We sell attachments to demolition and recycling contractors who run excavators of 15 to 20 t. They need one tool that sorts rubble, digs, loads and sets stone: a hydraulic two-shell sorting grapple that turns endlessly.

1. Volume and cost: 150 a year, at a factory cost of 12,000 euros or less without adapter.
2. Payload 4 t. Mass 900 kg without adapter.
3. Open length up to 2,000 mm, width up to 900 mm. From the top of the adapter face to the lowest tip, at any opening, up to 1,600 mm.
4. It bolts under our existing adapter plates, whose face falls 15 degrees to the rear. In each quarter, across and along from the centre: M20 at 205/202, 96/202 and 32/202; M16 at 198/115, 198/152, 215/242, 128/238, 64/238 and 0/238.
5. Excavator supply: jaws 350 bar, 60 l/min, couplings ISO 8434-1 20S; rotation 120 bar, 30 l/min, couplings 12L. No electricity.
6. Tip force per shell at least 45 kN near shut and 25 kN wide open. Closing in 3.5 s or less.
7. Both shells stay within 2 degrees of each other, so that a stone is set where the operator aims.
8. Rotation at 20 rpm or more, with 1.5 kNm or more.
9. Operators will catch one shell on concrete at full pressure. Nothing may bend or crack.
10. The load must not drop if a hose bursts.
11. It works in rubble, dust and mud. No hose may hang outside, and worn tips must be changed on site with hand tools.

We cut, bend, machine, weld and paint steel ourselves. Regular suppliers offer castings, forgings, heat treatment, gears, mouldings, rubber and hydraulics.

---

**One shell caught on concrete**

The 4 t payload is 39 kN and is not the hard case. The hard case is one shell blocked at full pressure. The shells have to move together, so whatever couples them hands the blocked shell the other's torque, and its tip sees twice the normal closing force. That load sizes the pins, the frame and the rotating joint.

**Rams between the shells**

Upright rams, one per shell, would be easy to reach. With the stroke needed they are 524 mm between pins when drawn in, while the frame here rises only 233 mm above the jaw pivots. The head would go up by about 290 mm and the height from 1,416 to about 1,700 mm, over the limit. The rams therefore lie flat and push the shells' cranks apart.

One central ram of equal force needs a bore of 127 mm. It would run into the oil feed-through, which hangs to 88 mm above the pivots. Two rams pass it, 220 mm to each side.

The cranks are 108 mm long and the tips 837 mm from their pivots. Near shut the crank's lever is 105 mm, wide open 60 mm. Bore 80 gives 176 kN a ram and 44 kN at the tip, just short. Bore 100 closes in 3.6 s, too slow. Bore 90 gives 223 kN a ram:

- near shut: 2 × 223 × 105 / 837 = 56 kN
- wide open: 2 × 223 × 60 / 837 = 32 kN
- closing: 231 mm at 79 mm/s = 2.9 s

The barrel, 90 by 110 mm, carries 35 × (55² + 45²) / (55² − 45²) = 177 MPa in the plain tube. The drilled and welded ports raise this locally, and their fatigue life has still to be worked out.

**Keeping the shells in step**

A flow divider that is 5 % out lets the shells drift 3.5 degrees apart over their 70. Gear segments would need a pitch radius of 352 mm and would stand in the rubble. A link from above one pivot to below the other turns the shells in opposite senses. Its geometry errs by less than 0.7 degrees.

Blocked, the link carries 46.8 kNm / 89.5 mm = 523 kN. Two rods of 80 by 25 mm take it at 131 MPa. The 60 mm link pin bends with 262 kN × 35.5 mm / 21,200 mm³ = 440 MPa, so the linkage pins are of 42CrMo4, quenched and tempered to 32 HRC.

The pivot pins are of the same steel and 80 mm thick. If the outer bushes take everything, a pin of 70 mm would bend with 520 kN × 51.5 mm / 33,400 mm³ = 800 MPa, near its yield. At 80 mm this is 520 kN × 51.5 mm / 50,000 mm³ = 536 MPa. The hubs are 110 mm across, and the cross tubes lie far enough out to clear the frame's eyes.

**Holding 143 kNm and turning**

The blocked tip sees 112 kN. I apply it at the open reach, which is on the safe side: 93 kN × 0.988 m + 62.5 kN × 0.82 m = 143 kNm at the rotating joint.

A central shaft at 400 MPa would be 154 mm thick, with 715 kN on each of two bearings 200 mm apart, and it would stand where the oil must pass. A bought four-point slewing ring, rated 180 kNm, leaves the middle free. Its teeth are inside, away from grit.

The pinion has 13 teeth against 68, a ratio of 5.23. Profile shift keeps so few teeth from being undercut. At 120 bar a 160 cm³ motor gives 1.36 kNm after losses, too little. A 200 cm³ motor gives 1.70 kNm and 27 rpm. Trapped oil holds the rotation, and a cross-port relief block lets it yield when the grab is forced round.

**From the ring into the frame**

The frame is one 15 mm S355 blank, bent twice into top and sides. A cast frame would need patterns; at 150 a year cut and welded plate suits the cost aim better.

The outermost inner-race screws stand 75 mm inside the sides. On a stiff seat one pulls 60 kN. A 72 mm strip of the top, held level at the screw, would bend with 60,000 × 75 / 2 / 2,700 = 830 MPa. A thicker blank would carry its extra steel down both sides as well. Instead a 45 mm bar, about 19 kg, is welded inside each shoulder.

Twenty M16 screws hold each race. In the outer row, seated 25 mm above the balls, the worst sees 4 × 145 kNm / (20 × 0.56 m) = 52 kN. Both rows are tightened by torque and angle, because torque alone scatters too much.

**Shells that wear**

Cheeks, skins, lips, ribs and levers are 450 HB wear steel, laser-cut or sawn, and welded with preheat. Each shell is built round a cross tube of 133 by 20 mm. With an end tooth caught, it may have to take 112 kN × 0.813 m = 91 kNm of torque, which is √3 × 91 kNm / 351,500 mm³ = 448 MPa. S355 would need the skin to take part of that; the tube is of S690 and carries it alone.

Tips cut from plate and welded on could not be changed on site. The teeth are investment-cast 42CrMo4, hardened, on cast adapters, each held by one spring pin that a hammer and drift remove. Seven a grab makes 1,050 a year, enough for wax tooling. Three teeth on one shell pass between four on the other, with 22 mm between neighbours.

**Oil without outside hoses**

Steel pipes lead from the head's 20S couplings to a fixed spindle. An iron housing turns round it with the frame. The housing floats by 3 mm in the frame's top, so the ring's play and weld errors do not load its seals.

Four DN8 hoses roll in upright loops inside the frame. The tightest has a centreline radius of 69 mm, against 55 allowed. DN8 fits these loops but runs fast: 30 l/min through an 8 mm bore is 10 m/s.

A load-holding valve is bolted directly to each barrel, so there is no hose between valve and piston.

**Building and reaching it**

Head, frame, shells, link and barrels are welded first, and their seats machined afterwards. Head and ring go on the frame, and the inner race is bolted from below through the open belly. Rams and link are pinned to the right shell and slide in as one. The left shell follows, then pivot pins, hoses, belly plate and covers.

For service, the belly plate gives access to the hose nuts. With the frame slewed a quarter turn, a hatch in its top lies under the pinion, which drops out. Pivots, eyes and ring have grease nipples, and the gear has a greasing port.

**Check against the brief**

- 150 a year, 12,000 euros: not costed. The welded frame, plain plate parts, bought ring and motor, and castings only at the tips serve it, but parts and hours have to be added up before release.
- Payload 4 t: met in the shut shells. Half the load on a 352 mm arm opens a shell with 7 kNm; the rams hold up to 47 kNm. A 4 t stone held by friction alone is to be tested. Wide open it would need a friction of 39 / (2 × 26) = 0.75, more than steel can count on against stone, so the load for such a grip must be set by tests with a twofold margin, and the buyer is asked whether less than 4 t will do there.
- Mass 900 kg: missed. Head 166, frame 317, shells 217 and 225, rams 66 and link 32 make about 1,020 kg. The steel for the blocked shell costs this. We know no cheap cure, so the buyer is asked whether it may weigh this and a little more.
- Size: met, at 1,778 mm open, 800 mm wide and 1,416 mm high in mid-swing.
- Adapter patterns and slope: met. Couplings 20S and 12L, no electricity: met.
- Tip force: not yet shown. Near shut about 48 kN remain after an assumed friction of 0.12 in the pins and a loss of 6 % in the rams. Wide open about 26 kN remain. Both are so close to the 45 and 25 that they are to be tested before release.
- Closing: 2.9 s at full flow. The pressure lost in the DN8 hoses is to be tested.
- Shells in step: met, about 1 degree with pin play.
- Rotation: 27 rpm met; 1.70 kNm at the gear, less ring friction, to be tested.
- One shell blocked: not yet met, and to be tested once changed. The frame's flexing may put about 92 kN on an inner-race screw, about its least preload. The inner race needs more screws, their number to be worked out with that flexing. An adapter's weld is estimated at 380 MPa. Longer adapter welds have to be worked out. The adapter's nose would bend at its root with up to 93 kN × 156 mm / 19,500 mm³ = 744 MPa, so it needs a thicker section or a steel proved for this.
- Hose burst: met by layout; leakage to be tested.
- Hoses inside, tips changed with hand tools: met.
- Dust and mud: ring, bushes and feed-through are sealed; their life is to be tested.

**Caught shell and gripped stone: not yet safe**

The model that follows doesn't have the added race screws and the longer adapter welds yet. Both hold up its release, and so do the adapter's nose, the barrel's ports, the tip force, the cost and the load for a stone held by friction; that load and the mass wait for the buyer's answer.

design.py (build123d, millimetres) builds the pieces and their assembly, and ends with product, the parts list, where each made piece names the folder of its shop programs. Its other words: bodies: what moves as one, the first standing still; joins: how the copies of a body hold; joints: a tree, each at 0 in the pose drawn; holds_by: the pair that keeps a setting, or hand, or load; stops: copies that meet at the end of a range; loops: pins that close a linkage; couples: gears, screws, belts and cables; cables: drawn only; order: each copy with the way it comes from, and how far; show: about six seconds of the product at work; stands: false if it is held, hung or bolted down; mounted: what a wall, door or bench holds; part_of: the larger machine; digs: goes into the ground; carries: the load of its use; yearly: how many are made in a year; spec: the ratings, loads, sizes and flows of such a product; drives: what moves each axis; tools: tool points with their payload. Part 1 of 3:

FILE: design.py
"""Hydraulic two-shell grapple with an endless rotator, for excavators of 15 to 20 t."""

import math
from collections import namedtuple

from build123d import *


Thread = namedtuple("Thread", "d pitch")
Groove = namedtuple("Groove", "d wide")
Pipe = namedtuple("Pipe", "d wall bend thread stop nut_af nut_l")
Stud = namedtuple("Stud", "hexagon thread_l")

# Axes. Heights are counted from the jaw pivots; shell sizes from a pivot, x outward.
PIVOT_Z, PIVOT_X = 694, 352
JAW_RANGE, PAYLOAD = 70, 4000  # degrees, kg
CRANK = (-90, 60)  # cylinder pins of both shells, and the link's upper end
LOW_CRANK = (39, -100)  # the link's lower end, on the left shell
JAW_BAR, JAW_FLOW, SLEW_BAR, SLEW_FLOW = 350, 60, 120, 30  # bar, l/min

# Fits, threads and standard parts
PLAY, PILOT_PLAY, SIDE_PLAY, WELD_GAP = 0.1, 0.06, 0.5, 0.4
PRESS, PIN_PLAY = 0.09, 0.2  # a bush closes in by 0.06 as it is pressed home
LEAD_IN, SEAL_LEAD_IN = 1, 1.5
RAMP, RAMP_DEEP = 3, 0.8  # a port in a sealing face is sunk between two ramps, so that no seal passes its edge
UNDERCUT_R, UNDERCUT_DEEP = 1.5, 0.5  # at ground and loaded shoulders
SQUEEZE = 1  # seals are drawn free, so much into the face that they run on
BUSH_WALL, BUSH_SUNK, DIRT_SEAL_T = 5, 4.5, 4  # a stepped mandrel presses each bush so far in, and its dirt seal after it
GREASE_WAYS, GREASE_WAY_R, GREASE_WAY_DEEP = 6, 2.5, 1.2  # grooves in a bush, closer than a joint swings
PITCH = {8: 1.25, 10: 1.5, 12: 1.75, 16: 2, 20: 2.5}
CORE = {8: 6.8, 10: 8.5, 12: 10.2, 16: 14, 20: 17.5}
CLEAR = {8: 9, 10: 11, 12: 13.5, 16: 17.5}
SOCKET_HEAD = {8: (13, 6), 10: (16, 8), 12: (18, 10), 16: (24, 14)}  # ISO 4762: head, key
HEX_HEAD = {8: (13, 5.3), 10: (16, 6.4)}  # ISO 4017: flats, height
CSK_D = 26.9  # ISO 10642 M12
LOCK_WASHER_D, LOCK_WASHER_T = 12.7, 2  # DIN 7980 M8
G38, G12 = Thread(16.662, 1.337), Thread(20.955, 1.814)  # ISO 228 G 3/8 and G 1/2
G38_CORE, G12_CORE, G38_STUD, G12_STUD = 15.25, 19, 12, 14
NIPPLE, NIPPLE_SEAT_D, NIPPLE_SEAT = Thread(10, 1), 16, 1.5  # DIN 71412 M10x1
NIPPLE_STUD, NIPPLE_AF, NIPPLE_BODY, NIPPLE_HEAD = 5.5, 11, 3, 6.5

# Head
BASE_TOP, BASE_T, BASE_D, BASE_RIM, BASE_PILOT = 341, 22, 610, 14, 3
BASE_LEAD_IN = 0.5  # on the pilot, and in the outer race that it centres
LOBE_X, LOBE_Y, LOBE_R = 204, 277, 20
TOP_W, TOP_L, TOP_T, TOP_R = 500, 540, 30, 12
TOP_Y, TOP_Z, TOP_TILT = -14, 506, 15
WINDOW_W, WINDOW_L, WINDOW_R, NOTCH_W, NOTCH_DEEP = 260, 360, 45, 50, 25
TOP_M20 = [(205, 202), (96, 202), (32, 202)]  # one quarter of the patterns for the excavator's adapter plates; these come through clear of every wall and weld
TOP_M16, TOP_TAP = [(198, 115), (198, 152), (215, 242), (128, 238), (64, 238), (0, 238)], 17  # these stand over walls, and are blind
WALL_T, WALL_X, FRONT_Y, BACK_Y, WALL_NIB = 12, 156, -250, 194, 19
WING_FOOT, WING_TOP = 196, 244
MOUSE_HOLE = (24, 16)  # in the side walls' feet, where drill and tap come through for a ring screw
BAY_X, BAY_Y, BAY_ANGLE, WALL_BEND = 207, 52, 30, 24
GUSSET_T, GUSSET_Y, GUSSET_FOOT, GUSSET_TOP = 15, 131, 247, 237
COVER_T, COVER_BOLT = 6, 10
HATCH_W, HATCH_H, HATCH_R, HATCH_Z, HATCH_BOLTS = 194, 150, 15, 437, (164, 126)
HATCH_OPENING = (136, 110)
UNION_X, JAW_UNION_Z, SLEW_UNION_Z = 121, 463, 406
GREASE_X, GREASE_D, GREASE_R, GREASE_BOLT, GREASE_SPAN = 234, 30, 23, 8, 62
GREASE_REACH, GREASE_ROOF = 26, 9  # a pocket under the disc leads from the port over the ring's teeth

# Slewing ring and its drive
RING_D, RING_H, RING_BORE, RING_PCD, RING_BOLT, RING_BOLTS = 588, 44, 510, 560, 16, 20
RACE_D, RACE_H, RACE_FACE, RACE_BORE, RACE_PCD, RACE_BOLT, RACE_TAP = 506, 64, 46, 432, 462, 16, 32
BALL_D, BALL_Z, RING_SEAL, RING_NIPPLE_ANGLE, RING_NIPPLE_TAP = 25, 294, (520, 3), 99, 9  # sixty balls
PLUG_D, PLUG_ANGLE, PLUG_SUNK = 28, 9, 2  # the plug through which the balls are filled in
MODULE, RING_TEETH, PINION_TEETH, SHIFT, BACKLASH, ROOT_FILLET = 6, 68, 13, 0.5, 0.25, 2.1
MOTOR_Y = -MODULE * (RING_TEETH - PINION_TEETH) / 2
MOTOR_CC, MOTOR_PILOT, MOTOR_PILOT_L, MOTOR_BOLT, MOTOR_SPAN, MOTOR_FLANGE = 200, 82.55, 8, 12, 106.4, 16  # SAE A flange
MOTOR_D, MOTOR_H, MOTOR_EAR, MOTOR_WAIST, MOTOR_BODY, MOTOR_TAP = 84, 150, 13, 47, (76, 92, 80), 14
SHAFT_D, SHAFT_PLAY, SHAFT_SHOULDER, SHAFT_END, SHAFT_SCREW, SHAFT_TAP = 32, 0.02, 10, 68, 8, 22
JOURNAL_D, JOURNAL_L, THRUST_D, THRUST_AT, THRUST_T = 40, 78, 50, 20, 6  # the shaft inside the motor
KEY_W, KEY_H, KEY_L, KEY_SEAT, KEY_WAY, KEY_R = 10, 8, 50, 5, 3.3, 0.5  # DIN 6885
PINION_L, PINION_FACE, PINION_HUB, HUB_FILLET, WASHER_D, WASHER_T = 60, 40, 56, 0.8, 44, 6
PINION_D = MODULE * (PINION_TEETH + 2 + 2 * SHIFT)
PORT_FACE, RELIEF_W, RELIEF_T, RELIEF_H, RELIEF_BOLTS, RELIEF_DROP, RELIEF_CARTRIDGE = 48, 64, 40, 66, (44, 46), 4, (19, 20)

# Rotary feed-through
SPINDLE_D, SPINDLE_NECK, SPINDLE_FLANGE, SPINDLE_FLANGE_T, SPINDLE_LEAD_IN = 90, 98, 140, 16, (5, 1.5)
SPINDLE_PCD, SPINDLE_BOLT, SPINDLE_PORT, SPINDLE_CROSS, SPINDLE_TAP = 118, 10, 27, 12, 18
SWIVEL_D, SWIVEL_BORE, SWIVEL_Z, SWIVEL_H, SWIVEL_FLAT, SWIVEL_PORT, SWIVEL_WAY = 160, 90.3, 100, 140, 70, 22, 10
SWIVEL_TAP, SWIVEL_CORE_L, SWIVEL_WAY_L = 14.5, 17, 27
SWIVEL_ROOM, DUST_D, DUST_T = 3, 190, 4  # the housing floats in the frame's top, and a rubber collar shuts the gap
CLOSE_Z, OPEN_Z, OIL_GROOVE = 190, 150, Groove(104, 14)
ROTARY_GROOVE = Groove(101, 4.2)  # ISO 7425-2
ROTARY_Z = [OPEN_Z + (CLOSE_Z - OPEN_Z) * k for k in (-0.5, 0.5, 1.5)]
SWIVEL_GUIDE, SWIVEL_GUIDE_Z = Groove(93, 9.7), (115, 225)  # the housing rides on two guide rings
THRUST_WASHER_D, THRUST_WASHER_T, THRUST_SUNK, END_FLOAT, KEEPER_BOLT, KEEPER_SPAN, KEEPER_TAP = 120, 2, 1, 0.3, 8, 50, 17

# Pipes and unions to ISO 8434-1
JAW_PIPE = Pipe(d=16, wall=2, bend=40, thread=24, stop=8.5, nut_af=30, nut_l=20)  # 16S
SLEW_PIPE = Pipe(d=12, wall=1.5, bend=36, thread=18, stop=7, nut_af=22, nut_l=15)  # 12L
JAW_UNION, JAW_UNION_AF, JAW_UNION_L, JAW_LOCK_NUT = Stud(20, 16), 41, 40, (32, 9)
JAW_INLET_THREAD, JAW_INLET_CONE = 30, (20, 10.5)  # 20S, M30x2, for the excavator's hoses
SLEW_UNION, SLEW_UNION_AF, SLEW_UNION_L, SLEW_LOCK_NUT = Stud(11, 11), 24, 32, (24, 6)  # 12L, M18x1.5, for the excavator's hoses
UNION_PITCH, NUT_GRIP, NUT_DEEP = 1.5, 9, 11
JAW_STUD, SLEW_STUD, HOSE_STUD, G12_AF, G38_AF = Stud(10, 14), Stud(8, 11), Stud(8, 12), 27, 22
HOSE_D, HOSE_BORE, HOSE_NUT_L, HOSE_END_L, FERRULE_D = 15.5, 8, 17, 48, 20  # compact high-flex DN8, 350 bar, bends to R55
ELBOW_D, ELBOW_R, ELBOW_DROP, FERRULE_L = 12, 12, 30, 30
LONG_DROP = ELBOW_DROP + CLOSE_Z - OPEN_Z  # each closing hose loops round its opening hose
HOSE_SLACK = 58  # the straight that rolls through each loop as the jaws shut

# Frame
FRAME_T, FRAME_X, FRAME_Y, FRAME_TOP, FRAME_BEND = 15, 257, 318, 233, 43
SHOULDER_Z, NOSE_R, FOOT_X, FOOT_Z, INSTEP_X, WAIST_X, WAIST_Z = 165, 65, 296, -169, 225, 162, -129
FRAME_IN = FRAME_Y - FRAME_T
PIN_ROOM = 3  # the sides are hollowed under the pivots, where the link pin slides in past them
SEAT_D, SEAT_T, SEAT_FLAT = 540, 15, 252
SEAT_BORE, SEAT_PILOT, JIG_HOLES, JIG_PCD, JIG_D = 384, 5, 6, 408, 8
SERVICE_X, SERVICE_D, SERVICE_R, SERVICE_EAR, SERVICE_SPAN = -MOTOR_Y, 104, 58, 13, 144  # slewed under the motor, it lets the pinion drop out
PILOT_GAP = 80  # in the ring seat's pilot, at that hatch
END_T, END_Z = 12, 190
BRACE_T, BRACE_Y, BRACE_WELL, BRACE_NOTCH = 45, 160, 30, 60  # a bar inside each shoulder leads the ring's load into the side
BLOCK_W, BLOCK_H, BLOCK_Z, STOP_L = 25, 35, 193, 270
BAR_W, BAR_T, FOOT_BAR_X, LEDGE_L = 35, 20, 259, 260
BELLY_T, BELLY_X, BELLY_Y, BELLY_BEND = 12, 295, 322, 24
TONGUE_L, TONGUE_ROOT, TONGUE_TIP = 40, 140, 76
BELLY_BOLT, FOOT_SCREWS, LEDGE_SCREWS = 12, (5, 125), (3, 95)  # count and spacing
OVAL_L, OVAL_H, OVAL_Z, OVAL_BOLTS = 436, 136, 62, (152, 108)
OVAL_OPENING = (300, 78)
BOSS_D, BOSS_H = 106, 14
PIVOT_D, PIVOT_TAP = 80, 38
LUG_T, LUG_HEEL, LUG_TOP = 15, (-105, -65, 25), (-120, -177)  # a lug plate doubles each nose on the inside, up to the shoulder bar
SHIM_T = 2  # chosen from 0.5 to 4 on assembly, to leave SIDE_PLAY
CAP_D, CAP_T, CAP_STEP_D, CAP_STEP, CAP_RECESS_D, CAP_RECESS, CAP_PILOT, CAP_SCREW = 90, 8, 62, 6, 42, 9, 3, 16
DOWEL_D, DOWEL_L, DOWEL_ROOM, DOWEL_POINT = 10, 20, 0.4, 3  # half in pin and half in boss, under each cap
CAP_AT = BOSS_H + END_FLOAT  # the caps are drawn down on the pin, and clear the bosses
PIVOT_L = 2 * (FRAME_Y + CAP_AT - CAP_PILOT)

# Shells
TUBE_AT, TUBE_D, TUBE_CAP_T, TUBE_CAP_Y = (124, 55), 133, 10, 385
TUBE_WALL, TUBE_BEVEL, TUBE_GAP, TUBE_CAP_PLAY, VENT_D = 20, 10, 1.4, 1, 5  # the bevel takes a second seam in each cheek, under the cap
CHEEK_T, CHEEK_Y, CHEEK_R, BACK_X, BACK_SLOPE, BACK_R = 20, 370, 77, 468, 20, 200
SKIN_T, SKIN_INSET = 10, 11
SAW_START, SAW_TIP, SAW_ROOT, SAW_STEP, SAW_TEETH, SAW_END = (258, -196), (249, -225), (294, -242), (28, -60), 5, (396, -478)
TOE_AT, TOE_R, TOE_LIFT, TOE_FLAT = (422, -513), 14, 3, 24
LIP_T, LIP_H, LIP_L, LIP_TOP, LIP_LAND, LIP_ANGLE = 32, 156, 800, -382, 16, 30
LIP_BEVEL = (LIP_T - LIP_LAND, (LIP_T - LIP_LAND) / math.tan(math.radians(LIP_ANGLE)))
LIP_EDGE = LIP_TOP - LIP_H
RIB_T, LEVER_T, LEVER_Y, RIB_R = 15, 20, 102, 92
RIB_Y = (157, 269)
EAR_R, LEVER_EAR_R, RIB_BELLY, THROAT_AT, THROAT_R = 48, 55, 54, (-172, 192), 100
HUB_R, LEVER_HUB_R = 69, 64  # round the hubs; the levers are narrower there, to pass the hose nuts when shut
LOW_THROAT_AT = (-156, 66)  # the rod pins pass the lower levers here
HORN, STOP_W, STOP_H = (-50, 230), 20, 40
LEVER_WINDOW, LEVER_WINDOW_AT, GUARD_SLOPE = (76, 40, 6), (3, 138), 24
GUARD_T, GUARD_L, GUARD_AT, SLOT_L, SLOT_W, SLOT_Y, SLOT_R = 10, 198, (-46, 213), 120, 42, 39, 8
HUB_D, HUB_L, HUB_NIPPLE, HUB_NIPPLE_ANGLE, BUSH_L = 110, 184, 27, 120, 45  # the left hubs slide in past the link's boss
HUB_BORE = PIVOT_D + 2 * BUSH_WALL
TOOTH_PITCH, RIGHT_TEETH, LEFT_TEETH = 200, 3, 4
# Sections across an adapter or tooth: z from the lip's edge, inner x, outer x, inner and outer half width, corner radius
ADAPTER_ROWS = [(112, 0, 16, 14, 9, 5), (109, 0, 25, 21, 14, 8), (100, 0, 34, 27, 17, 11), (75, 0, 45, 31, 20, 12), (40, 0, 59, 36, 24, 13),
                (12, 0, 69, 39, 29, 14), (0, 0, 67, 38, 30, 12)]
ADAPTER_FOOT, ADAPTER_FOOT_T = [(38, 20, 4), (26, 94, 4)], 14  # the rim that takes the weld: corners y, z, radius
ADAPTER_BEVEL = 12  # under the rim on both flanks, filled by the weld
NOSE_ROWS = [(0, 7, 55, 29, 23, 8), (-16, 7, 55, 29, 23, 8), (-68, 7, 28, 24, 22, 6), (-78, 7, 28, 24, 22, 6)]  # parallel flats at root and tip
TOOTH_ROWS = [(12, 0, 69, 39, 30, 12), (-20, 0, 60, 37, 29, 11), (-48, 0, 47, 35, 28, 10), (-92, 0, 28, 33, 28, 8), (-156, 0, 5, 29, 27, 2)]
TOOTH_EAR = [(12, 0), (40, 0), (22, 12)]  # a point on each side of the tooth lies in a notch of the adapter
TOOTH_PIN, TOOTH_PIN_AT, DIMPLE_R, DIMPLE_AT = (10, 65), (24, -42), 7, (13, 34, -90)
# A tooth bears on the end and the flats of its nose; taper, shoulder and pin stand clear.
NOSE_PLAY, EAR_PLAY, TAPER_RELIEF, SHOULDER_GAP, NOSE_FILLET, NOSE_TIP_R, EAR_FILLET = 0.25, 1, 1, 1.5, 4, 2.5, 1
TOOTH_HOLE, TOOTH_HOLE_DROP = 13, 1  # the pin grips the adapter, and only keeps the tooth from being drawn off

# Linkage
PIN_D, EYE_D, EYE_FLAT, EYE_FLAT_W, EYE_PLAY, EYE_BUSH_L = 60, 100, 50, 64, 1, 40
EYE_BORE = PIN_D + 2 * BUSH_WALL
COLLAR_D, COLLAR_L, COLLAR_SEAT, LOCK_SCREW = 90, 30, 38, 12  # the screw passes the pin with play, and is held in the collar's far wall
CRANK_LOCK_ANGLE, ROD_LOCK_ANGLE, LINK_LOCK_ANGLE = 90, -110, -60  # where a driver reaches each lock screw
LINK_T, LINK_W, LINK_Y, LINK_SHORT = 25, 80, 50, 35
LINK_RUN = (2 * PIVOT_X + CRANK[0] + LOW_CRANK[0], CRANK[1] - LOW_CRANK[1])
LINK_L = math.hypot(*LINK_RUN)
EYE_L, LINK_BOSS_L = RIB_Y[1] - RIB_Y[0] - RIB_T - 2 * EYE_PLAY, 2 * (LEVER_Y - EYE_PLAY)
CRANK_PIN_L, ROD_PIN_L, LINK_PIN_L = 2 * (RIB_Y[1] + RIB_T), RIB_Y[1] + RIB_T - RIB_Y[0] + COLLAR_L, 2 * (LEVER_Y + LEVER_T) + COLLAR_L

# Cylinders; places are counted along the axis from the base pin
CYLINDER_Y, CYLINDER_L = (RIB_Y[0] + RIB_T + RIB_Y[1]) / 2, 2 * (PIVOT_X + CRANK[0])
BORE, BARREL_D, BARREL_AT, BARREL_L, ROD_D = 90, 110, 72, 379, 50
BASE_STUB, BASE_FLARE, BASE_FLANGE, BASE_SPIGOT, BASE_CHAMFER = 56, 3, 16, 8, 5
VEE_DEEP, VEE_HALF = 9, 5  # the base's seam is fused right through, with the spigot as its backing
GLAND_THREAD, GLAND_THREAD_L, GLAND_TAP, GLAND_CORE_L, GLAND_CONE = Thread(95, 2), 22, 24, 28, 5
GLAND_L, GLAND_FLANGE, GLAND_BORE, GLAND_NOSE, GLAND_NOSE_L = 66, 15, 50.4, 78, 14
WRENCH_HOLES, WRENCH_PCD, WRENCH_D, WRENCH_DEEP = 4, 86, 8, 10
GLAND_ORING, GLAND_ORING_AT, GLAND_ORING_GROOVE, BACK_UP_T = (82, 5), 20, Groove(82, 8.2), 1.5
ROD_GUIDE, ROD_GUIDE_AT, ROD_SEAL, ROD_SEAL_AT = Groove(53, 25), 12, Groove(60, 8), 52
WIPER, WIPER_LAND, WIPER_L = Groove(58, 5), 55.5, 8  # ISO 6195 A: the lip stands out through the land
PISTON_AT, PISTON_L, PISTON_PLAY, PISTON_NECK, PISTON_NECK_L, RING_PLAY = 104, 46, 0.6, 70, 20, 0.2
PISTON_SEAL, PISTON_GUIDE, PISTON_GUIDE_AT = Groove(74.5, 6.3), Groove(87, 9.7), 4  # ISO 7425-1
SOCKET_DEEP, SOCKET_PILOT, NECK_FLATS = 56, 6, 65  # the rod is screwed down on its shoulder, in a blind socket, so no oil passes it
ROD_THREAD, ROD_THREAD_L = Thread(39, 2), 44
RELIEF_UNDER, RELIEF_WIDE = 3, 4  # thread reliefs, under the major diameter
ROD_SHOULDER = ROD_THREAD_L + RELIEF_WIDE
ROD_AT = PISTON_AT + PISTON_L - SOCKET_PILOT - ROD_SHOULDER
ROD_L = CYLINDER_L - EYE_FLAT - ROD_AT
OIL_D, OIL_OVERRUN, BASE_PORT, RETURN_PORT, ROD_PORT = 8, 6, 98, 146, 392
PORT_D, PORT_HOLE, PORT_SPIGOT = 24, 12, 4  # nipple and port block stand in the barrel's ports, each in a seam of its own
PAD_L, PAD_W, PAD_TOP, PAD_NOTCH, VALVE_BOLT, VALVE_BOLTS, VALVE_TAP = 62, 60, 87, 34, 8, (44, 22), 17  # no oil gets under the pad
TRANSFER_D, TRANSFER_WALL, TRANSFER_BEND, TRANSFER_X, TRANSFER_Y, TRANSFER_SOCKET = 12, 2, 30, 74, 75, 4
VALVE_T, VALVE_W, VALVE_DROP, VALVE_L, VALVE_PORT_TAP, VALVE_SINK = 45, 85, 55, 84, 15, (15, 9)
VALVE_CARTRIDGE, FACE_ORING = (22, 16), (12, 2)

UP = (Align.CENTER, Align.CENTER, Align.MIN)
DOWN = (Align.CENTER, Align.CENTER, Align.MAX)


# ---------------------------------------------------------------- shared geometry
def polar(radius, angle, centre=(0, 0)):
    return centre[0] + radius * math.cos(math.radians(angle)), centre[1] + radius * math.sin(math.radians(angle))


def turned(point, angle):
    return polar(math.hypot(*point), math.degrees(math.atan2(point[1], point[0])) + angle)


def tangent(a, b):
    """Direction of the outward normal of the straight that runs anticlockwise from circle a to circle b."""
    return math.degrees(math.atan2(b[1] - a[1], b[0] - a[0]) - math.acos((a[2] - b[2]) / math.dist(a[:2], b[:2])))


def belt(*circles):
    """The face inside straights and arcs laid anticlockwise round circles (x, y, r); r = 0 is a corner, r < 0 a hollow."""
    edges = []
    for before, here, after in zip(circles[-1:] + circles[:-1], circles, circles[1:] + circles[:1]):
        come, go = tangent(before, here), tangent(here, after)
        if here[2]:
            span = (go - come) % 360 if here[2] > 0 else -((come - go) % 360)
            edges.append(Edge.make_three_point_arc(*(polar(here[2], come + span * k, here) for k in (0, 0.5, 1))))
        edges.append(Edge.make_line(polar(here[2], go, here), polar(after[2], go, after)))
    return Face(Wire(edges))


def sharp(*points):
    return [(x, y, 0) for x, y in points]


def corners_at(sketch, *points):
    return [v for v in sketch.vertices() if any(math.dist((v.X, v.Y), p) < 0.01 for p in points)]


def rims(part, *sizes):
    """The circular edges about z that have these (diameter, height)."""
    return [e for e in part.edges().filter_by(GeomType.CIRCLE) if any(abs(2 * e.radius - d) < 0.001 and (e.arc_center - Vector(0, 0, z)).length < 0.001 for d, z in sizes)]


def band(inner, outer, start, width):
    """A ring about z, for grooves and plain rings."""
    with BuildPart() as ring:
        with BuildSketch(Plane.XY.offset(start)):
            Circle(outer / 2)
            Circle(inner / 2, mode=Mode.SUBTRACT)
        extrude(amount=width)
    return ring.part


def undercut(d, shoulder):
    """A round relief in a shaft, under its shoulder."""
    with BuildPart() as relief:
        with Locations((0, 0, shoulder - UNDERCUT_R)):
            Torus(d / 2 - UNDERCUT_DEEP + UNDERCUT_R, UNDERCUT_R)
    return relief.part


def revolved(*points):
    """A ring about z from its section (radius, z)."""
    with BuildPart() as ring:
        with BuildSketch(Plane.XZ):
            Polygon(*points, align=None)
        revolve(axis=Axis.Z)
    return ring.part


def port_relief(d, z, port, way):
    """The section (radius, z) of the ramped hollow round a port, in a bore (way 1) or on a shaft (-1)."""
    floor, half = d / 2 + way * RAMP_DEEP, port / 2 + 1
    return [(d / 2, z + half + RAMP), (floor, z + half), (floor, z - half), (d / 2, z - half - RAMP)]


def bush(bore, length):
    """A hardened bush with grease grooves from end to end."""
    with BuildPart() as shell:
        Cylinder(bore / 2 + BUSH_WALL + PRESS / 2, length, align=DOWN)
        Hole(bore / 2)
        chamfer(shell.edges().filter_by(GeomType.CIRCLE), LEAD_IN)
        with PolarLocations(bore / 2 + GREASE_WAY_DEEP - GREASE_WAY_R, GREASE_WAYS):
            Hole(GREASE_WAY_R)
    return shell.part


def dirt_seal(shaft):
    """Its lip points outward: grease gets out, and grit stays out."""
    r, outer = shaft / 2, shaft / 2 + BUSH_WALL
    return revolved((r + 1, 0), (outer - LEAD_IN, 0), (outer, LEAD_IN), (outer, DIRT_SEAL_T), (outer - 1.5, DIRT_SEAL_T), (r + 2, DIRT_SEAL_T / 2), (r + 0.5, DIRT_SEAL_T), (r - 0.75 * SQUEEZE, DIRT_SEAL_T))


def drill_depth(d, depth):
    return depth + 3 * PITCH[d]


def tapped_hole(d, depth):
    """A blind tapped hole down from z = 0."""
    with BuildPart() as hole:
        Cylinder(d / 2, depth, align=DOWN)
        Cylinder(CORE[d] / 2, drill_depth(d, depth), align=DOWN)
    return hole.part


def grid(span_x, span_y):
    return [(i * span_x / 2, j * span_y / 2) for i in (-1, 1) for j in (-1, 1)]


def quarters(points):
    return sorted({p for x, y in points for p in grid(2 * x, 2 * y)})


def row(count, spacing):
    return [(k - (count - 1) / 2) * spacing for k in range(count)]


def circle_of(count, diameter, start=0.0):
    return [polar(diameter / 2, start + 360 * k / count) for k in range(count)]


def toothed(teeth, inner, outer, thicker, phase):
    """The outline of involute teeth between two radii, with a tooth's middle at the angle phase."""
    pressure = math.radians(20)
    base = MODULE * teeth / 2 * math.cos(pressure)

    def half(radius):
        roll = math.acos(min(base / radius, 1))
        width = math.pi / 2 + 2 * SHIFT * math.tan(pressure) + thicker / MODULE
        return math.degrees(width / teeth + math.tan(pressure) - pressure - math.tan(roll) + roll)

    foot = max(inner, base)
    radii = [foot + (outer - foot) * (k / 6) ** 1.5 for k in range(7)]
    edges = []
    for k in range(teeth):
        at, step = phase + 360 * k / teeth, 360 / teeth
        for side in (-1, 1):
            edges.append(Edge.make_spline([Vector(polar(r, at + side * half(r))) for r in radii]))
            if foot > inner:
                edges.append(Edge.make_line(polar(inner, at + side * half(foot)), polar(foot, at + side * half(foot))))
        edges.append(Edge.make_three_point_arc(*(polar(outer, at + side * half(outer)) for side in (-1, 0, 1))))
        edges.append(Edge.make_three_point_arc(*(polar(inner, at + a) for a in (half(foot), step / 2, step - half(foot)))))
    return Face(Wire(edges))


# ---------------------------------------------------------------- head
RING_HOLES = circle_of(RING_BOLTS, RING_PCD)
RACE_HOLES = circle_of(RING_BOLTS, RACE_PCD, 180 / RING_BOLTS)
MOTOR_HOLES = [(x, MOTOR_Y) for x in row(2, MOTOR_SPAN)]
SPINDLE_HOLES = circle_of(4, SPINDLE_PCD, 45)
GREASE_HOLES = [(GREASE_X, y) for y in row(2, GREASE_SPAN)]
MOUSE_HOLE_Y = [y for x, y in RING_HOLES if WALL_X < x < WALL_X + WALL_T]
HATCH_HOLES = [(x, HATCH_Z - BASE_TOP + z) for x, z in grid(*HATCH_BOLTS)]


def headroom(y):
    """Height from the base disc to the underside of the sloping top plate."""
    tilt = math.radians(TOP_TILT)
    return TOP_Z - BASE_TOP - (y - TOP_Y) * math.tan(tilt) - TOP_T / math.cos(tilt)


def base_outline():
    with BuildSketch() as outline:
        Circle(BASE_D / 2)
        RectangleRounded(2 * LOBE_X, LOBE_Y, LOBE_R, align=(Align.CENTER, Align.MAX))
    return outline.sketch


def make_base_disc():
    with BuildPart() as disc:
        extrude(base_outline(), amount=-BASE_RIM)
        Cylinder(RING_D / 2, BASE_T, align=DOWN)
        Cylinder((RING_BORE - PLAY) / 2, BASE_T + BASE_PILOT, align=DOWN)  # centres the outer race
        Hole(SPINDLE_NECK / 2)
        with Locations((0, MOTOR_Y)):
            Hole(MOTOR_PILOT / 2)
        with Locations((GREASE_X, 0)):
            Hole(GREASE_D / 2)
        with BuildSketch(Plane.XY.offset(-GREASE_ROOF)):
            with Locations((GREASE_X - GREASE_REACH / 2, 0)):
                SlotCenterToCenter(GREASE_REACH, GREASE_D)
        extrude(amount=-BASE_T, mode=Mode.SUBTRACT)
        for d, places in ((RING_BOLT, RING_HOLES), (MOTOR_BOLT, MOTOR_HOLES), (SPINDLE_BOLT, SPINDLE_HOLES), (GREASE_BOLT, GREASE_HOLES)):
            with Locations(*places):
                Hole(d / 2)
        chamfer(rims(disc, (RING_BORE - PLAY, -BASE_T - BASE_PILOT)), BASE_LEAD_IN)
    return disc.part


def top_outline():
    with BuildSketch() as outline:
        RectangleRounded(TOP_W, TOP_L, TOP_R)
        RectangleRounded(WINDOW_W, WINDOW_L, WINDOW_R, mode=Mode.SUBTRACT)
        with GridLocations(TOP_W, 0, 2, 1):
            RectangleRounded(2 * NOTCH_DEEP, NOTCH_W, TOP_R, mode=Mode.SUBTRACT)
    return outline.sketch


def make_top_plate():
    with BuildPart() as plate:
        extrude(top_outline(), amount=-TOP_T)
        with Locations(*quarters(TOP_M20)):
            Hole(20 / 2)
        with Locations(*quarters(TOP_M16)):
            add(tapped_hole(16, TOP_TAP), mode=Mode.SUBTRACT)
    return plate.part


def cross_wall_outline(y):
    """A wall across the head with a wing at each end, slotted from above for the side walls."""
    high = headroom(y + WALL_T)
    with BuildSketch() as outline:
        Polygon((-WING_FOOT, 0), (WING_FOOT, 0), (WING_TOP, high), (-WING_TOP, high), align=None)
        with Locations(*[(x, high) for x in row(2, 2 * WALL_X + WALL_T)]):
            Rectangle(WALL_T + WELD_GAP, high + WELD_GAP, mode=Mode.SUBTRACT)
    return outline.sketch


def make_front_wall():
    with BuildPart() as wall:
        extrude(cross_wall_outline(FRONT_Y), amount=WALL_T)
        with BuildSketch():
            with Locations((0, HATCH_Z - BASE_TOP)):
                RectangleRounded(*HATCH_OPENING, HATCH_R)
            for z, pipe in ((JAW_UNION_Z, JAW_PIPE), (SLEW_UNION_Z, SLEW_PIPE)):
                with Locations(*[(x, z - BASE_TOP) for x in row(2, 2 * UNION_X)]):
                    Circle((pipe.thread + 1) / 2)
            with Locations(*HATCH_HOLES):
                Circle(COVER_BOLT / 2)
        extrude(amount=WALL_T, mode=Mode.SUBTRACT)
    return wall.part


def make_back_wall():
    with BuildPart() as wall:
        extrude(cross_wall_outline(BACK_Y), amount=WALL_T)
    return wall.part


def side_wall_runs():
    """The flats of a side wall from front to back: start on the inner face, heading, length, height at both ends, the bend that follows."""
    angle = math.radians(BAY_ANGLE)
    reach, lap = BAY_X - WALL_X - WALL_T, (2 * WALL_BEND + WALL_T) * math.tan(angle / 2)
    crown = BAY_Y - (WALL_BEND + WALL_T) * math.tan(angle / 2)
    flank = BAY_Y + reach / math.tan(angle) + WALL_BEND * math.tan(angle / 2)
    slant = reach / math.sin(angle) - lap
    lengths = (WALL_NIB - FRONT_Y - flank, slant, 2 * crown, slant, BACK_Y + WALL_T + WALL_NIB - flank)
    start, heading, runs = (WALL_X, FRONT_Y - WALL_NIB), 90, []
    for length, bend in zip(lengths, (BAY_ANGLE, -BAY_ANGLE, -BAY_ANGLE, BAY_ANGLE, 0)):
        end = polar(length, heading, start)
        heights = [headroom(max(p[1], polar(WALL_T, heading - 90, p)[1])) for p in (start, end)]
        runs.append((start, heading, length, heights, bend))
        radius = WALL_BEND + WALL_T if bend > 0 else -WALL_BEND
        start = polar(-radius, heading - bend - 90, polar(radius, heading - 90, end))
        heading -= bend
    return runs


def make_right_wall():
    runs = side_wall_runs()
    with BuildPart() as wall:
        for (start, heading, length, (first, last), bend), following in zip(runs, runs[1:] + runs[:1]):
            with BuildSketch(Plane(origin=start, x_dir=polar(1, heading), z_dir=polar(1, heading - 90))):
                Polygon((0, 0), (length, 0), (length, last), (0, first), align=None)
            extrude(amount=WALL_T)
            if bend:
                end = polar(length, heading, start)
                with BuildSketch(Plane(origin=end, x_dir=polar(1, heading - 90), z_dir=polar(-1, heading))):
                    Rectangle(WALL_T, following[3][0], align=(Align.MIN, Align.MIN))
                centre = polar(WALL_BEND + WALL_T if bend > 0 else -WALL_BEND, heading - 90, end)
                revolve(axis=Axis(centre, (0, 0, -bend)), revolution_arc=BAY_ANGLE)
        for y in (FRONT_Y, BACK_Y):  # slots from below, over the front and back walls
            with Locations((WALL_X, y + WALL_T / 2, 0)):
                Box(3 * WALL_T, WALL_T + WELD_GAP, headroom(y + WALL_T), mode=Mode.SUBTRACT)
        with Locations(*[(WALL_X, y, 0) for y in MOUSE_HOLE_Y]):
            Box(3 * WALL_T, *MOUSE_HOLE, align=UP, mode=Mode.SUBTRACT)
    return wall.part


def make_left_wall():
    with BuildPart() as wall:
        add(make_right_wall())
        mirror(about=Plane.YZ, mode=Mode.REPLACE)
    return wall.part


def gusset(y):
    root, high = WALL_X + WALL_T, headroom(y + GUSSET_T)
    with BuildPart() as plate:
        with BuildSketch():
            Polygon((0, 0), (GUSSET_FOOT - root, 0), (GUSSET_TOP - root, high), (0, high), align=None)
        extrude(amount=GUSSET_T)
    return plate.part


def make_front_gusset():
    return gusset(-GUSSET_Y - GUSSET_T)


def make_back_gusset():
    return gusset(GUSSET_Y)


def make_head_cover():
    with BuildPart() as cover:
        with BuildSketch():
            RectangleRounded(HATCH_W, HATCH_H, HATCH_R)
            with Locations(*grid(*HATCH_BOLTS)):
                Circle(CLEAR[COVER_BOLT] / 2, mode=Mode.SUBTRACT)
        extrude(amount=COVER_T)
    return cover.part


def eared_cover(radius, ear, span):
    with BuildPart() as cover:
        extrude(belt((0, -span / 2, ear), (0, 0, radius), (0, span / 2, ear), (0, 0, radius)), amount=COVER_T)
        with GridLocations(0, span, 1, 2):
            Hole(CLEAR[GREASE_BOLT] / 2)
    return cover.part


def make_grease_cover():
    return eared_cover(GREASE_R, GREASE_R / 2, GREASE_SPAN)


# ---------------------------------------------------------------- slew drive
RING_Z, RACE_Z = BASE_TOP - BASE_T - RING_H, FRAME_TOP + SEAT_T
PINION_Z = BASE_TOP - SHAFT_SHOULDER - PINION_L
RELIEF_Z = SLEW_UNION_Z - BASE_TOP
RELIEF_HOLES = [(x, RELIEF_Z - RELIEF_DROP + z) for x, z in grid(*RELIEF_BOLTS)]
KEY_Z = -(SHAFT_SHOULDER + SHAFT_END) / 2
RING_NIPPLE = Plane(origin=(*polar(RING_D / 2 - NIPPLE_SEAT, RING_NIPPLE_ANGLE), BALL_Z - RING_Z), z_dir=polar(1, RING_NIPPLE_ANGLE)).location


def make_outer_race():
    with BuildPart() as race:
        add(band(RING_BORE, RING_D, 0, RING_H))
        chamfer(rims(race, (RING_D, 0)), LEAD_IN)
        chamfer(rims(race, (RING_BORE, RING_H)), BASE_LEAD_IN)
        add(band(RACE_D + PLAY, RING_SEAL[0], -RING_SEAL[1], RING_SEAL[1]))  # lip seal
        with Locations((0, 0, BALL_Z - RING_Z)):
            Torus((RACE_D + RING_BORE) / 4, (BALL_D + PLAY) / 2, mode=Mode.SUBTRACT)
        with Locations(*RING_HOLES):
            Hole(CLEAR[RING_BOLT] / 2)
        with Locations(Plane(origin=(*polar(RING_D / 2, PLUG_ANGLE), BALL_Z - RING_Z), z_dir=polar(1, PLUG_ANGLE))):
            Hole(PLUG_D / 2, PLUG_SUNK)
        with Locations(RING_NIPPLE):
            Cylinder(NIPPLE_SEAT_D / 2, 2 * NIPPLE_SEAT, align=UP, mode=Mode.SUBTRACT)
            Cylinder(NIPPLE.d / 2, RING_NIPPLE_TAP, align=DOWN, mode=Mode.SUBTRACT)
            Cylinder(NIPPLE.d / 5, (RING_D - RING_BORE - BALL_D) / 2 + 2, align=DOWN, mode=Mode.SUBTRACT)
    return race.part


def make_inner_race():
    pitch = MODULE * (RING_TEETH / 2 + SHIFT)
    with BuildPart() as race:
        Cylinder(RACE_D / 2, RACE_H, align=UP)
        with Locations((0, 0, BALL_Z - RACE_Z)):
            Torus((RACE_D + RING_BORE) / 4, BALL_D / 2)
        extrude(toothed(RING_TEETH, pitch - MODULE, pitch + 1.25 * MODULE, BACKLASH, -90), amount=RACE_H, dir=(0, 0, 1), mode=Mode.SUBTRACT)
        Cylinder(RACE_BORE / 2, RACE_H - RACE_FACE, align=UP, mode=Mode.SUBTRACT)
        with Locations(*RACE_HOLES):
            Cylinder(RACE_BOLT / 2, RACE_TAP, align=UP, mode=Mode.SUBTRACT)
        chamfer(rims(race, (RACE_BORE, 0)), LEAD_IN)
    return race.part


def make_motor():
    with BuildPart() as motor:
        extrude(belt((MOTOR_SPAN / 2, 0, MOTOR_EAR), (0, 0, MOTOR_WAIST), (-MOTOR_SPAN / 2, 0, MOTOR_EAR), (0, 0, MOTOR_WAIST)), amount=MOTOR_FLANGE)
        Cylinder((MOTOR_PILOT - PILOT_PLAY) / 2, MOTOR_PILOT_L, align=DOWN)
        chamfer(rims(motor, (MOTOR_PILOT - PILOT_PLAY, -MOTOR_PILOT_L)), LEAD_IN)
        with BuildSketch(Plane.XY.offset(MOTOR_FLANGE)):  # valve housing with the port face
            with Locations((0, PORT_FACE)):
                RectangleRounded(*MOTOR_BODY[:2], 8, align=(Align.CENTER, Align.MAX))
        extrude(amount=MOTOR_BODY[2])
        Cylinder(MOTOR_D / 2, MOTOR_H, align=UP)  # gear set and end cover, with its seven bolts
        with BuildSketch(Plane.XY.offset(MOTOR_H)):
            with PolarLocations(MOTOR_D / 2 - 11, 7):
                RegularPolygon(HEX_HEAD[8][0] / 2, 6, major_radius=False)
        extrude(amount=HEX_HEAD[8][1])
        with GridLocations(MOTOR_SPAN, 0, 2, 1):
            Cylinder(CLEAR[MOTOR_BOLT] / 2, MOTOR_FLANGE, align=UP, mode=Mode.SUBTRACT)
        with Locations((0, 0, -MOTOR_PILOT_L)):  # the shaft's radial and thrust bearings
            Cylinder((JOURNAL_D + PLAY) / 2, JOURNAL_L, align=UP, mode=Mode.SUBTRACT)
        add(band(SHAFT_D, THRUST_D + PLAY, THRUST_AT - PLAY / 2, THRUST_T + PLAY), mode=Mode.SUBTRACT)
        with Locations(*[Location((x, PORT_FACE, z), (-90, 0, 0)) for x, z in RELIEF_HOLES]):
            Cylinder(VALVE_BOLT / 2, MOTOR_TAP, align=DOWN, mode=Mode.SUBTRACT)
    return motor.part


def key_outline():
    with BuildSketch() as outline:
        SlotOverall(KEY_L, KEY_W)
    return outline.sketch


KEY_PLACE = Plane(origin=(SHAFT_D / 2 - KEY_SEAT, 0, KEY_Z), x_dir=(0, 0, 1), z_dir=(1, 0, 0)).location


def make_motor_shaft():
    with BuildPart() as shaft:
        Cylinder((SHAFT_D - SHAFT_PLAY) / 2, SHAFT_END, align=DOWN)
        with Locations((0, 0, -SHAFT_SHOULDER)):
            Cylinder(JOURNAL_D / 2, JOURNAL_L, align=UP)
        add(band(SHAFT_D, THRUST_D, THRUST_AT, THRUST_T))
        chamfer(rims(shaft, (SHAFT_D - SHAFT_PLAY, -SHAFT_END)), LEAD_IN)
        extrude(KEY_PLACE * key_outline(), amount=KEY_H, mode=Mode.SUBTRACT)
        with Locations((0, 0, -SHAFT_END)):
            Cylinder(SHAFT_SCREW / 2, SHAFT_TAP, align=UP, mode=Mode.SUBTRACT)
    return shaft.part


def make_key():
    with BuildPart() as key:
        extrude(key_outline(), amount=KEY_H)
        chamfer(key.edges().group_by(Axis.Z)[-1], KEY_R)
    return key.part


def make_pinion():
    root = PINION_D / 2 - 2.25 * MODULE
    with BuildPart() as pinion:
        with BuildSketch() as teeth:
            add(toothed(PINION_TEETH, root, PINION_D / 2, -BACKLASH, 0))
            fillet([v for v in teeth.vertices() if math.hypot(v.X, v.Y) < root + 0.01], ROOT_FILLET)
        extrude(amount=PINION_FACE, dir=(0, 0, 1))
        Cylinder(PINION_HUB / 2, PINION_L, align=UP)
        fillet(rims(pinion, (PINION_HUB, PINION_FACE)), HUB_FILLET)
        Hole(SHAFT_D / 2)
        chamfer(rims(pinion, (SHAFT_D, 0), (SHAFT_D, PINION_L), (PINION_HUB, PINION_L)), LEAD_IN)
        with BuildSketch():
            RectangleRounded(SHAFT_D / 2 + KEY_WAY, KEY_W, KEY_R, align=(Align.MIN, Align.CENTER))
        extrude(amount=PINION_L, mode=Mode.SUBTRACT)
    return pinion.part


def make_pinion_washer():
    with BuildPart() as washer:
        Cylinder(WASHER_D / 2, WASHER_T, align=UP)
        Hole(CLEAR[SHAFT_SCREW] / 2)
    return washer.part


def make_lock_washer():
    with BuildPart() as washer:
        add(band(LOCK_WASHER_D - 2 * LOCK_WASHER_T, LOCK_WASHER_D, 0, LOCK_WASHER_T))
        with Locations(Location((LOCK_WASHER_D / 2, 0, LOCK_WASHER_T / 2), (30, 0, 0))):
            Box(LOCK_WASHER_D / 2, 0.34, 4 * LOCK_WASHER_T, mode=Mode.SUBTRACT)
    return washer.part


def make_relief_block():
    with BuildPart() as block:
        with Locations((0, 0, RELIEF_Z - RELIEF_DROP)):
            Box(RELIEF_W, RELIEF_T, RELIEF_H, align=(Align.CENTER, Align.MIN, Align.CENTER))
        with BuildSketch(Plane.XY.offset(RELIEF_Z - RELIEF_DROP + RELIEF_H / 2)):  # the two relief cartridges
            with Locations(*[(x, RELIEF_T / 2) for x in row(2, RELIEF_W / 2)]):
                RegularPolygon(RELIEF_CARTRIDGE[0] / 2, 6, major_radius=False)
        extrude(amount=RELIEF_CARTRIDGE[1])
        with Locations(*[Location((x, 0, z), (90, 0, 0)) for x, z in RELIEF_HOLES]):
            Hole(CLEAR[VALVE_BOLT] / 2)
        with Locations(*[Location((side * RELIEF_W / 2, RELIEF_T / 2, RELIEF_Z), (0, side * 90, 0)) for side in (-1, 1)]):
            Cylinder(G38.d / 2, VALVE_PORT_TAP, align=DOWN, mode=Mode.SUBTRACT)
    return block.part


# ---------------------------------------------------------------- feed-through
SPINDLE_SHOULDER = SWIVEL_Z + SWIVEL_H + END_FLOAT - BASE_TOP
SPINDLE_END = SWIVEL_Z + THRUST_SUNK - THRUST_WASHER_T - BASE_TOP
SPINDLE_WAYS = [(SPINDLE_PORT, CLOSE_Z - BASE_TOP), (-SPINDLE_PORT, OPEN_Z - BASE_TOP)]
SWIVEL_PORTS = [(SWIVEL_PORT, CLOSE_Z - SWIVEL_Z), (-SWIVEL_PORT, OPEN_Z - SWIVEL_Z)]  # on each flat
KEEPER_HOLES = [(0, y) for y in row(2, KEEPER_SPAN)]


def make_spindle():
    journal, (lead_l, lead) = SPINDLE_D - PILOT_PLAY, SPINDLE_LEAD_IN
    with BuildPart() as spindle:
        Cylinder(SPINDLE_FLANGE / 2, SPINDLE_FLANGE_T, align=UP)
        Cylinder((SPINDLE_NECK - PILOT_PLAY) / 2, -SPINDLE_SHOULDER, align=DOWN)
        Cylinder(journal / 2, -SPINDLE_END - lead_l, align=DOWN)
        with Locations((0, 0, SPINDLE_END)):
            Cone(journal / 2 - lead, journal / 2, lead_l, align=UP)
        chamfer(rims(spindle, (SPINDLE_FLANGE, SPINDLE_FLANGE_T), (SPINDLE_NECK - PILOT_PLAY, SPINDLE_SHOULDER)), LEAD_IN)
        add([undercut(SPINDLE_NECK, 0), undercut(SPINDLE_D, SPINDLE_SHOULDER)], mode=Mode.SUBTRACT)
        with Locations(*SPINDLE_HOLES):
            Cylinder(CLEAR[SPINDLE_BOLT] / 2, SPINDLE_FLANGE_T, align=UP, mode=Mode.SUBTRACT)
        with Locations(*[Location((x, y, SPINDLE_END), (180, 0, 0)) for x, y in KEEPER_HOLES]):
            add(tapped_hole(KEEPER_BOLT, KEEPER_TAP), mode=Mode.SUBTRACT)
        for x, z in SPINDLE_WAYS:  # ports to ISO 1179, G 1/2
            add(revolved(*port_relief(SPINDLE_D, z, SPINDLE_CROSS, -1)), mode=Mode.SUBTRACT)
            with Locations((x, 0, SPINDLE_FLANGE_T)):
                Cylinder(G12.d / 2, SPINDLE_TAP, align=DOWN, mode=Mode.SUBTRACT)
                Cylinder(G12_CORE / 2, SPINDLE_FLANGE_T - z + SPINDLE_CROSS, align=DOWN, mode=Mode.SUBTRACT)
            with Locations(Location((x, 0, z), (0, math.copysign(90, x), 0))):
                Cylinder(SPINDLE_CROSS / 2, SPINDLE_D / 2, align=UP, mode=Mode.SUBTRACT)
    return spindle.part

def swivel_outline(grow=0.0):
    """The housing's section; the frame drives it by its two flats."""
    with BuildSketch() as outline:
        Circle(SWIVEL_D / 2 + grow)
        Rectangle(2 * SWIVEL_D, 2 * (SWIVEL_FLAT + grow), mode=Mode.INTERSECT)
    return outline.sketch


def make_swivel_housing():
    with BuildPart() as housing:
        Cylinder(SWIVEL_D / 2, SWIVEL_H, align=UP)
        Hole(SWIVEL_BORE / 2)
        Cylinder((THRUST_WASHER_D + 2 * PLAY) / 2, THRUST_SUNK, align=UP, mode=Mode.SUBTRACT)  # centres the thrust washer
        Cylinder(SPINDLE_D / 2 + BUSH_WALL, THRUST_SUNK + BUSH_SUNK, align=UP, mode=Mode.SUBTRACT)  # for the dirt seal
        chamfer(rims(housing, (SWIVEL_D, 0), (SWIVEL_D, SWIVEL_H), (SWIVEL_BORE, SWIVEL_H), (SPINDLE_D + 2 * BUSH_WALL, THRUST_SUNK)), LEAD_IN)
        for (d, width), places in ((OIL_GROOVE, (CLOSE_Z, OPEN_Z)), (ROTARY_GROOVE, ROTARY_Z), (SWIVEL_GUIDE, SWIVEL_GUIDE_Z)):
            for z in places:
                add(band(SPINDLE_D, d, z - SWIVEL_Z - width / 2, width), mode=Mode.SUBTRACT)
        Box(2 * SWIVEL_D, 2 * SWIVEL_FLAT, SWIVEL_H, align=UP, mode=Mode.INTERSECT)
        with Locations(*[Location((x, side * SWIVEL_FLAT, z), (-side * 90, 0, 0)) for side in SIDES for x, z in SWIVEL_PORTS]):  # ports to ISO 1179, G 3/8
            Cylinder(G38.d / 2, SWIVEL_TAP, align=DOWN, mode=Mode.SUBTRACT)
            Cylinder(G38_CORE / 2, SWIVEL_CORE_L, align=DOWN, mode=Mode.SUBTRACT)
            Cylinder(SWIVEL_WAY / 2, SWIVEL_WAY_L, align=DOWN, mode=Mode.SUBTRACT)
    return housing.part


def make_rotary_seal():
    return band(SPINDLE_D - 2 * SQUEEZE, ROTARY_GROOVE.d, (RING_PLAY - ROTARY_GROOVE.wide) / 2, ROTARY_GROOVE.wide - RING_PLAY)


def make_swivel_guide():
    return band(SPINDLE_D, SWIVEL_GUIDE.d, (RING_PLAY - SWIVEL_GUIDE.wide) / 2, SWIVEL_GUIDE.wide - RING_PLAY)


def make_thrust_washer():
    return band(SPINDLE_D, THRUST_WASHER_D, 0, THRUST_WASHER_T)


def make_keeper_plate():
    with BuildPart() as plate:
        Cylinder(THRUST_WASHER_D / 2, COVER_T, align=UP)
        with Locations(*KEEPER_HOLES):
            Hole(CLEAR[KEEPER_BOLT] / 2)
    return plate.part


def make_dust_collar():
    with BuildPart() as collar:
        Cylinder(DUST_D / 2, DUST_T, align=UP)
        extrude(swivel_outline(-SQUEEZE / 2), amount=DUST_T, mode=Mode.SUBTRACT)
    return collar.part


# ---------------------------------------------------------------- pipes and unions
JAW_PIPE_START, SLEW_PIPE_START = FRONT_Y + JAW_UNION_L - JAW_PIPE.stop, FRONT_Y + SLEW_UNION_L - SLEW_PIPE.stop
JAW_PIPE_DROP = JAW_UNION_Z - BASE_TOP - SPINDLE_FLANGE_T - sum(JAW_STUD) + JAW_PIPE.stop
JAW_PIPE_SHIFT = UNION_X - SPINDLE_PORT
JAW_BORE, SLEW_BORE = [size.d - 2 * size.wall for size in (JAW_PIPE, SLEW_PIPE)]
RELIEF_Y = MOTOR_Y + PORT_FACE + RELIEF_T / 2
JAW_PIPE_WAY = [(0, 0, 0), (0, -JAW_PIPE_START - JAW_PIPE_SHIFT, 0), (-JAW_PIPE_SHIFT, -JAW_PIPE_START, 0), (-JAW_PIPE_SHIFT, -JAW_PIPE_START, -JAW_PIPE_DROP)]
SLEW_PIPE_WAY = [(0, 0, 0), (0, RELIEF_Y - SLEW_PIPE_START, 0), (RELIEF_W / 2 + sum(SLEW_STUD) - SLEW_PIPE.stop - UNION_X, RELIEF_Y - SLEW_PIPE_START, 0)]


def pipe(way, size):
    with BuildPart() as tube:
        with BuildLine() as path:
            FilletPolyline(*way, radius=size.bend)
        with BuildSketch(Plane.XZ):
            Circle(size.d / 2)
            Circle(size.d / 2 - size.wall, mode=Mode.SUBTRACT)
        sweep(path=path.line)
    return tube.part


def make_closing_pipe():
    return pipe(JAW_PIPE_WAY, JAW_PIPE)


def make_opening_pipe():
    with BuildPart() as tube:
        add(make_closing_pipe())
        mirror(about=Plane.YZ, mode=Mode.REPLACE)
    return tube.part


def make_motor_pipe():
    return pipe(SLEW_PIPE_WAY, SLEW_PIPE)


def union(below, flats, stud, above, bore, cones=()):
    """A hexagon on z = 0 between a thread (diameter, length) below and one above; cones: (tube, depth, end) for the tube sockets."""
    with BuildPart() as body:
        with BuildSketch():
            RegularPolygon(flats / 2, 6, major_radius=False, rotation=30)
        extrude(amount=stud.hexagon)
        Cylinder(below[0] / 2, below[1], align=DOWN)
        Cylinder(above / 2, sum(stud), align=UP)
        chamfer(rims(body, (below[0], -below[1]), (above, sum(stud))), LEAD_IN)
        Hole(bore / 2)
        for tube, depth, end in cones:
            with Locations((0, 0, sum(stud) if end > 0 else -below[1])):
                Cylinder((tube + PLAY) / 2, 2 * depth, mode=Mode.SUBTRACT)
    return body.part


def make_jaw_union():
    return union((JAW_PIPE.thread, JAW_UNION_L), JAW_UNION_AF, JAW_UNION, JAW_INLET_THREAD, JAW_BORE, [(JAW_PIPE.d, JAW_PIPE.stop, -1), (*JAW_INLET_CONE, 1)])


def make_slew_union():
    return union((SLEW_PIPE.thread, SLEW_UNION_L), SLEW_UNION_AF, SLEW_UNION, SLEW_PIPE.thread, SLEW_BORE, [(SLEW_PIPE.d, SLEW_PIPE.stop, end) for end in (-1, 1)])


def make_jaw_stud():
    return union((G12.d, G12_STUD), G12_AF, JAW_STUD, JAW_PIPE.thread, JAW_BORE, [(JAW_PIPE.d, JAW_PIPE.stop, 1)])


def make_slew_stud():
    return union((G38.d, G38_STUD), G38_AF, SLEW_STUD, SLEW_PIPE.thread, SLEW_BORE, [(SLEW_PIPE.d, SLEW_PIPE.stop, 1)])


def make_hose_stud():
    return union((G38.d, G38_STUD), G38_AF, HOSE_STUD, G38.d, HOSE_BORE)


def nut(flats, high, thread, depth=None, bore=None):
    with BuildPart() as body:
        with BuildSketch():
            RegularPolygon(flats / 2, 6, major_radius=False, rotation=30)
        extrude(amount=high)
        Cylinder(thread / 2, depth or high, align=UP, mode=Mode.SUBTRACT)
        if bore:
            Hole(bore / 2)
    return body.part


def pipe_nut(size):
    return nut(size.nut_af, size.nut_l, size.thread, NUT_DEEP, size.d)


def hose_end(drop):
    """A swivel nut on an elbow, whose hose leaves along x."""
    with BuildPart() as end:
        add(nut(G38_AF, HOSE_NUT_L, G38.d, NUT_GRIP, HOSE_BORE))
        with BuildLine() as path:
            FilletPolyline((0, 0, HOSE_NUT_L), (0, 0, drop), (HOSE_END_L - FERRULE_L, 0, drop), radius=ELBOW_R)
        with BuildSketch(Plane.XY.offset(HOSE_NUT_L)):
            Circle(ELBOW_D / 2)
            Circle(HOSE_BORE / 2, mode=Mode.SUBTRACT)
        sweep(path=path.line)
        with Locations(Location((HOSE_END_L, 0, drop), (0, -90, 0))):
            add(band(HOSE_BORE, FERRULE_D, 0, FERRULE_L))  # crimped ferrule
    return end.part


def make_grease_nipple():
    with BuildPart() as nipple:
        Cylinder(NIPPLE.d / 2, NIPPLE_STUD, align=DOWN)
        chamfer(rims(nipple, (NIPPLE.d, -NIPPLE_STUD)), 0.6)
        with BuildSketch():
            RegularPolygon(NIPPLE_AF / 2, 6, major_radius=False, rotation=30)
        extrude(amount=NIPPLE_BODY)
        with BuildSketch(Plane.XZ):
            with Locations((0, NIPPLE_BODY)):
                Polygon((0, 0), (3, 0), (2.45, 1.4), (2.45, 2.8), (NIPPLE_HEAD / 2, 3.8), (NIPPLE_HEAD / 2, 4.9), (1.6, 7.5), (0, 7.5), align=None)
        revolve(axis=Axis.Z)
        with Locations((0, 0, NIPPLE_BODY + 7.5)):
            Cylinder(1, 1, mode=Mode.SUBTRACT)
            with Locations((0, 0, -0.9)):
                Sphere(0.9)  # the ball that closes it
        with Locations((0, 0, -NIPPLE_STUD)):
            Cylinder(1.25, NIPPLE_STUD + NIPPLE_BODY, align=UP, mode=Mode.SUBTRACT)
    return nipple.part


def o_ring(bore, cord):
    with BuildPart() as ring:
        Torus((bore + cord) / 2, cord / 2)
    return ring.part


def socket_screw(d, length):
    head, key = SOCKET_HEAD[d]
    with BuildPart() as screw:
        Cylinder(head / 2, d, align=UP)
        Cylinder(d / 2, length, align=DOWN)
        chamfer(rims(screw, (head, d), (d, -length)), d / 10)
        with BuildSketch(Plane.XY.offset(d)):
            RegularPolygon(key / 2, 6, major_radius=False)
        extrude(amount=-0.55 * d, mode=Mode.SUBTRACT)
    return screw.part


def hex_bolt(d, length):
    flats, high = HEX_HEAD[d]
    with BuildPart() as bolt:
        with BuildSketch():
            RegularPolygon(flats / 2, 6, major_radius=False)
        extrude(amount=high)
        Cone(flats / 2 + 1.7 * high, 0.48 * flats, high, align=UP, mode=Mode.INTERSECT)
        Cylinder(d / 2, length, align=DOWN)
        chamfer(rims(bolt, (d, -length)), 0.6)
    return bolt.part


def countersunk_screw(d, length):
    with BuildPart() as screw:
        Cone(d / 2, CSK_D / 2, (CSK_D - d) / 2, align=DOWN)
        Cylinder(d / 2, length, align=DOWN)
        chamfer(rims(screw, (d, -length)), d / 10)
        with BuildSketch():
            RegularPolygon(d / 3, 6, major_radius=False)
        extrude(amount=-0.4 * d, mode=Mode.SUBTRACT)
    return screw.part


# ---------------------------------------------------------------- frame
OVAL_HOLES = [(x, z) for x in row(3, OVAL_BOLTS[0]) for z in row(2, OVAL_BOLTS[1])]
FOOT_HOLES = [(x, y) for x in row(2, 2 * FOOT_BAR_X) for y in row(*FOOT_SCREWS)]
LEDGE_HOLES = [(x, y) for y in row(2, 2 * FRAME_IN - BAR_W) for x in row(*LEDGE_SCREWS)]
BEND_Y, BEND_Z = FRAME_IN - FRAME_BEND, FRAME_TOP - FRAME_T - FRAME_BEND
BELLY_SLOPE = math.degrees(math.atan2(WAIST_Z - FOOT_Z, INSTEP_X - WAIST_X))
BELLY_LAP = math.tan(math.radians(BELLY_SLOPE / 2))
DOWEL_DEEP = CAP_PILOT - END_FLOAT + DOWEL_L + DOWEL_ROOM
DOWEL_HOLES = grid(2 * PIVOT_X - PIVOT_D, 2 * FRAME_Y)
JIG_PLACES = circle_of(JIG_HOLES, JIG_PCD, 180 / JIG_HOLES)
SERVICE_HOLES = [(SERVICE_X, y) for y in row(2, SERVICE_SPAN)]
BRACE_Z, BRACE_L = FRAME_TOP - FRAME_T - BRACE_T, 2 * (FRAME_X - END_T)
BRACE_WELLS = [(x, y) for x, y in RACE_HOLES if y > BRACE_Y + BRACE_WELL]
BRACE_NOTCHES = [(x, y) for x, y in RACE_HOLES if abs(y - BRACE_Y) < BRACE_WELL]
BRACE_VENT = (0, BEND_Y + FRAME_BEND / 2)


def side_outline():
    """A side of the saddle below its bend, with the window and the holes for the pivot pins."""
    outer = BELLY_BEND + BELLY_T
    half = [(WAIST_X - outer * BELLY_LAP, WAIST_Z - outer, -outer), (INSTEP_X + BELLY_BEND * BELLY_LAP, FOOT_Z + BELLY_BEND, BELLY_BEND),
            (FOOT_X, FOOT_Z, 0), (PIVOT_X + LOW_CRANK[0], LOW_CRANK[1], -PIN_D / 2 - PIN_ROOM), (PIVOT_X, 0, NOSE_R), (FRAME_X, SHOULDER_Z, 0), (FRAME_X, BEND_Z, 0)]
    with BuildSketch() as side:
        add(belt(*half, *[(-x, z, r) for x, z, r in half[::-1]]))
        with Locations((0, OVAL_Z)):
            SlotOverall(*OVAL_OPENING, mode=Mode.SUBTRACT)
        with GridLocations(2 * PIVOT_X, 0, 2, 1):
            Circle(PIVOT_D / 2, mode=Mode.SUBTRACT)
    return side.sketch


def top_openings():
    with BuildSketch() as openings:
        add(swivel_outline(SWIVEL_ROOM))
        with Locations((SERVICE_X, 0)):
            Circle(SERVICE_D / 2)
    return openings.sketch
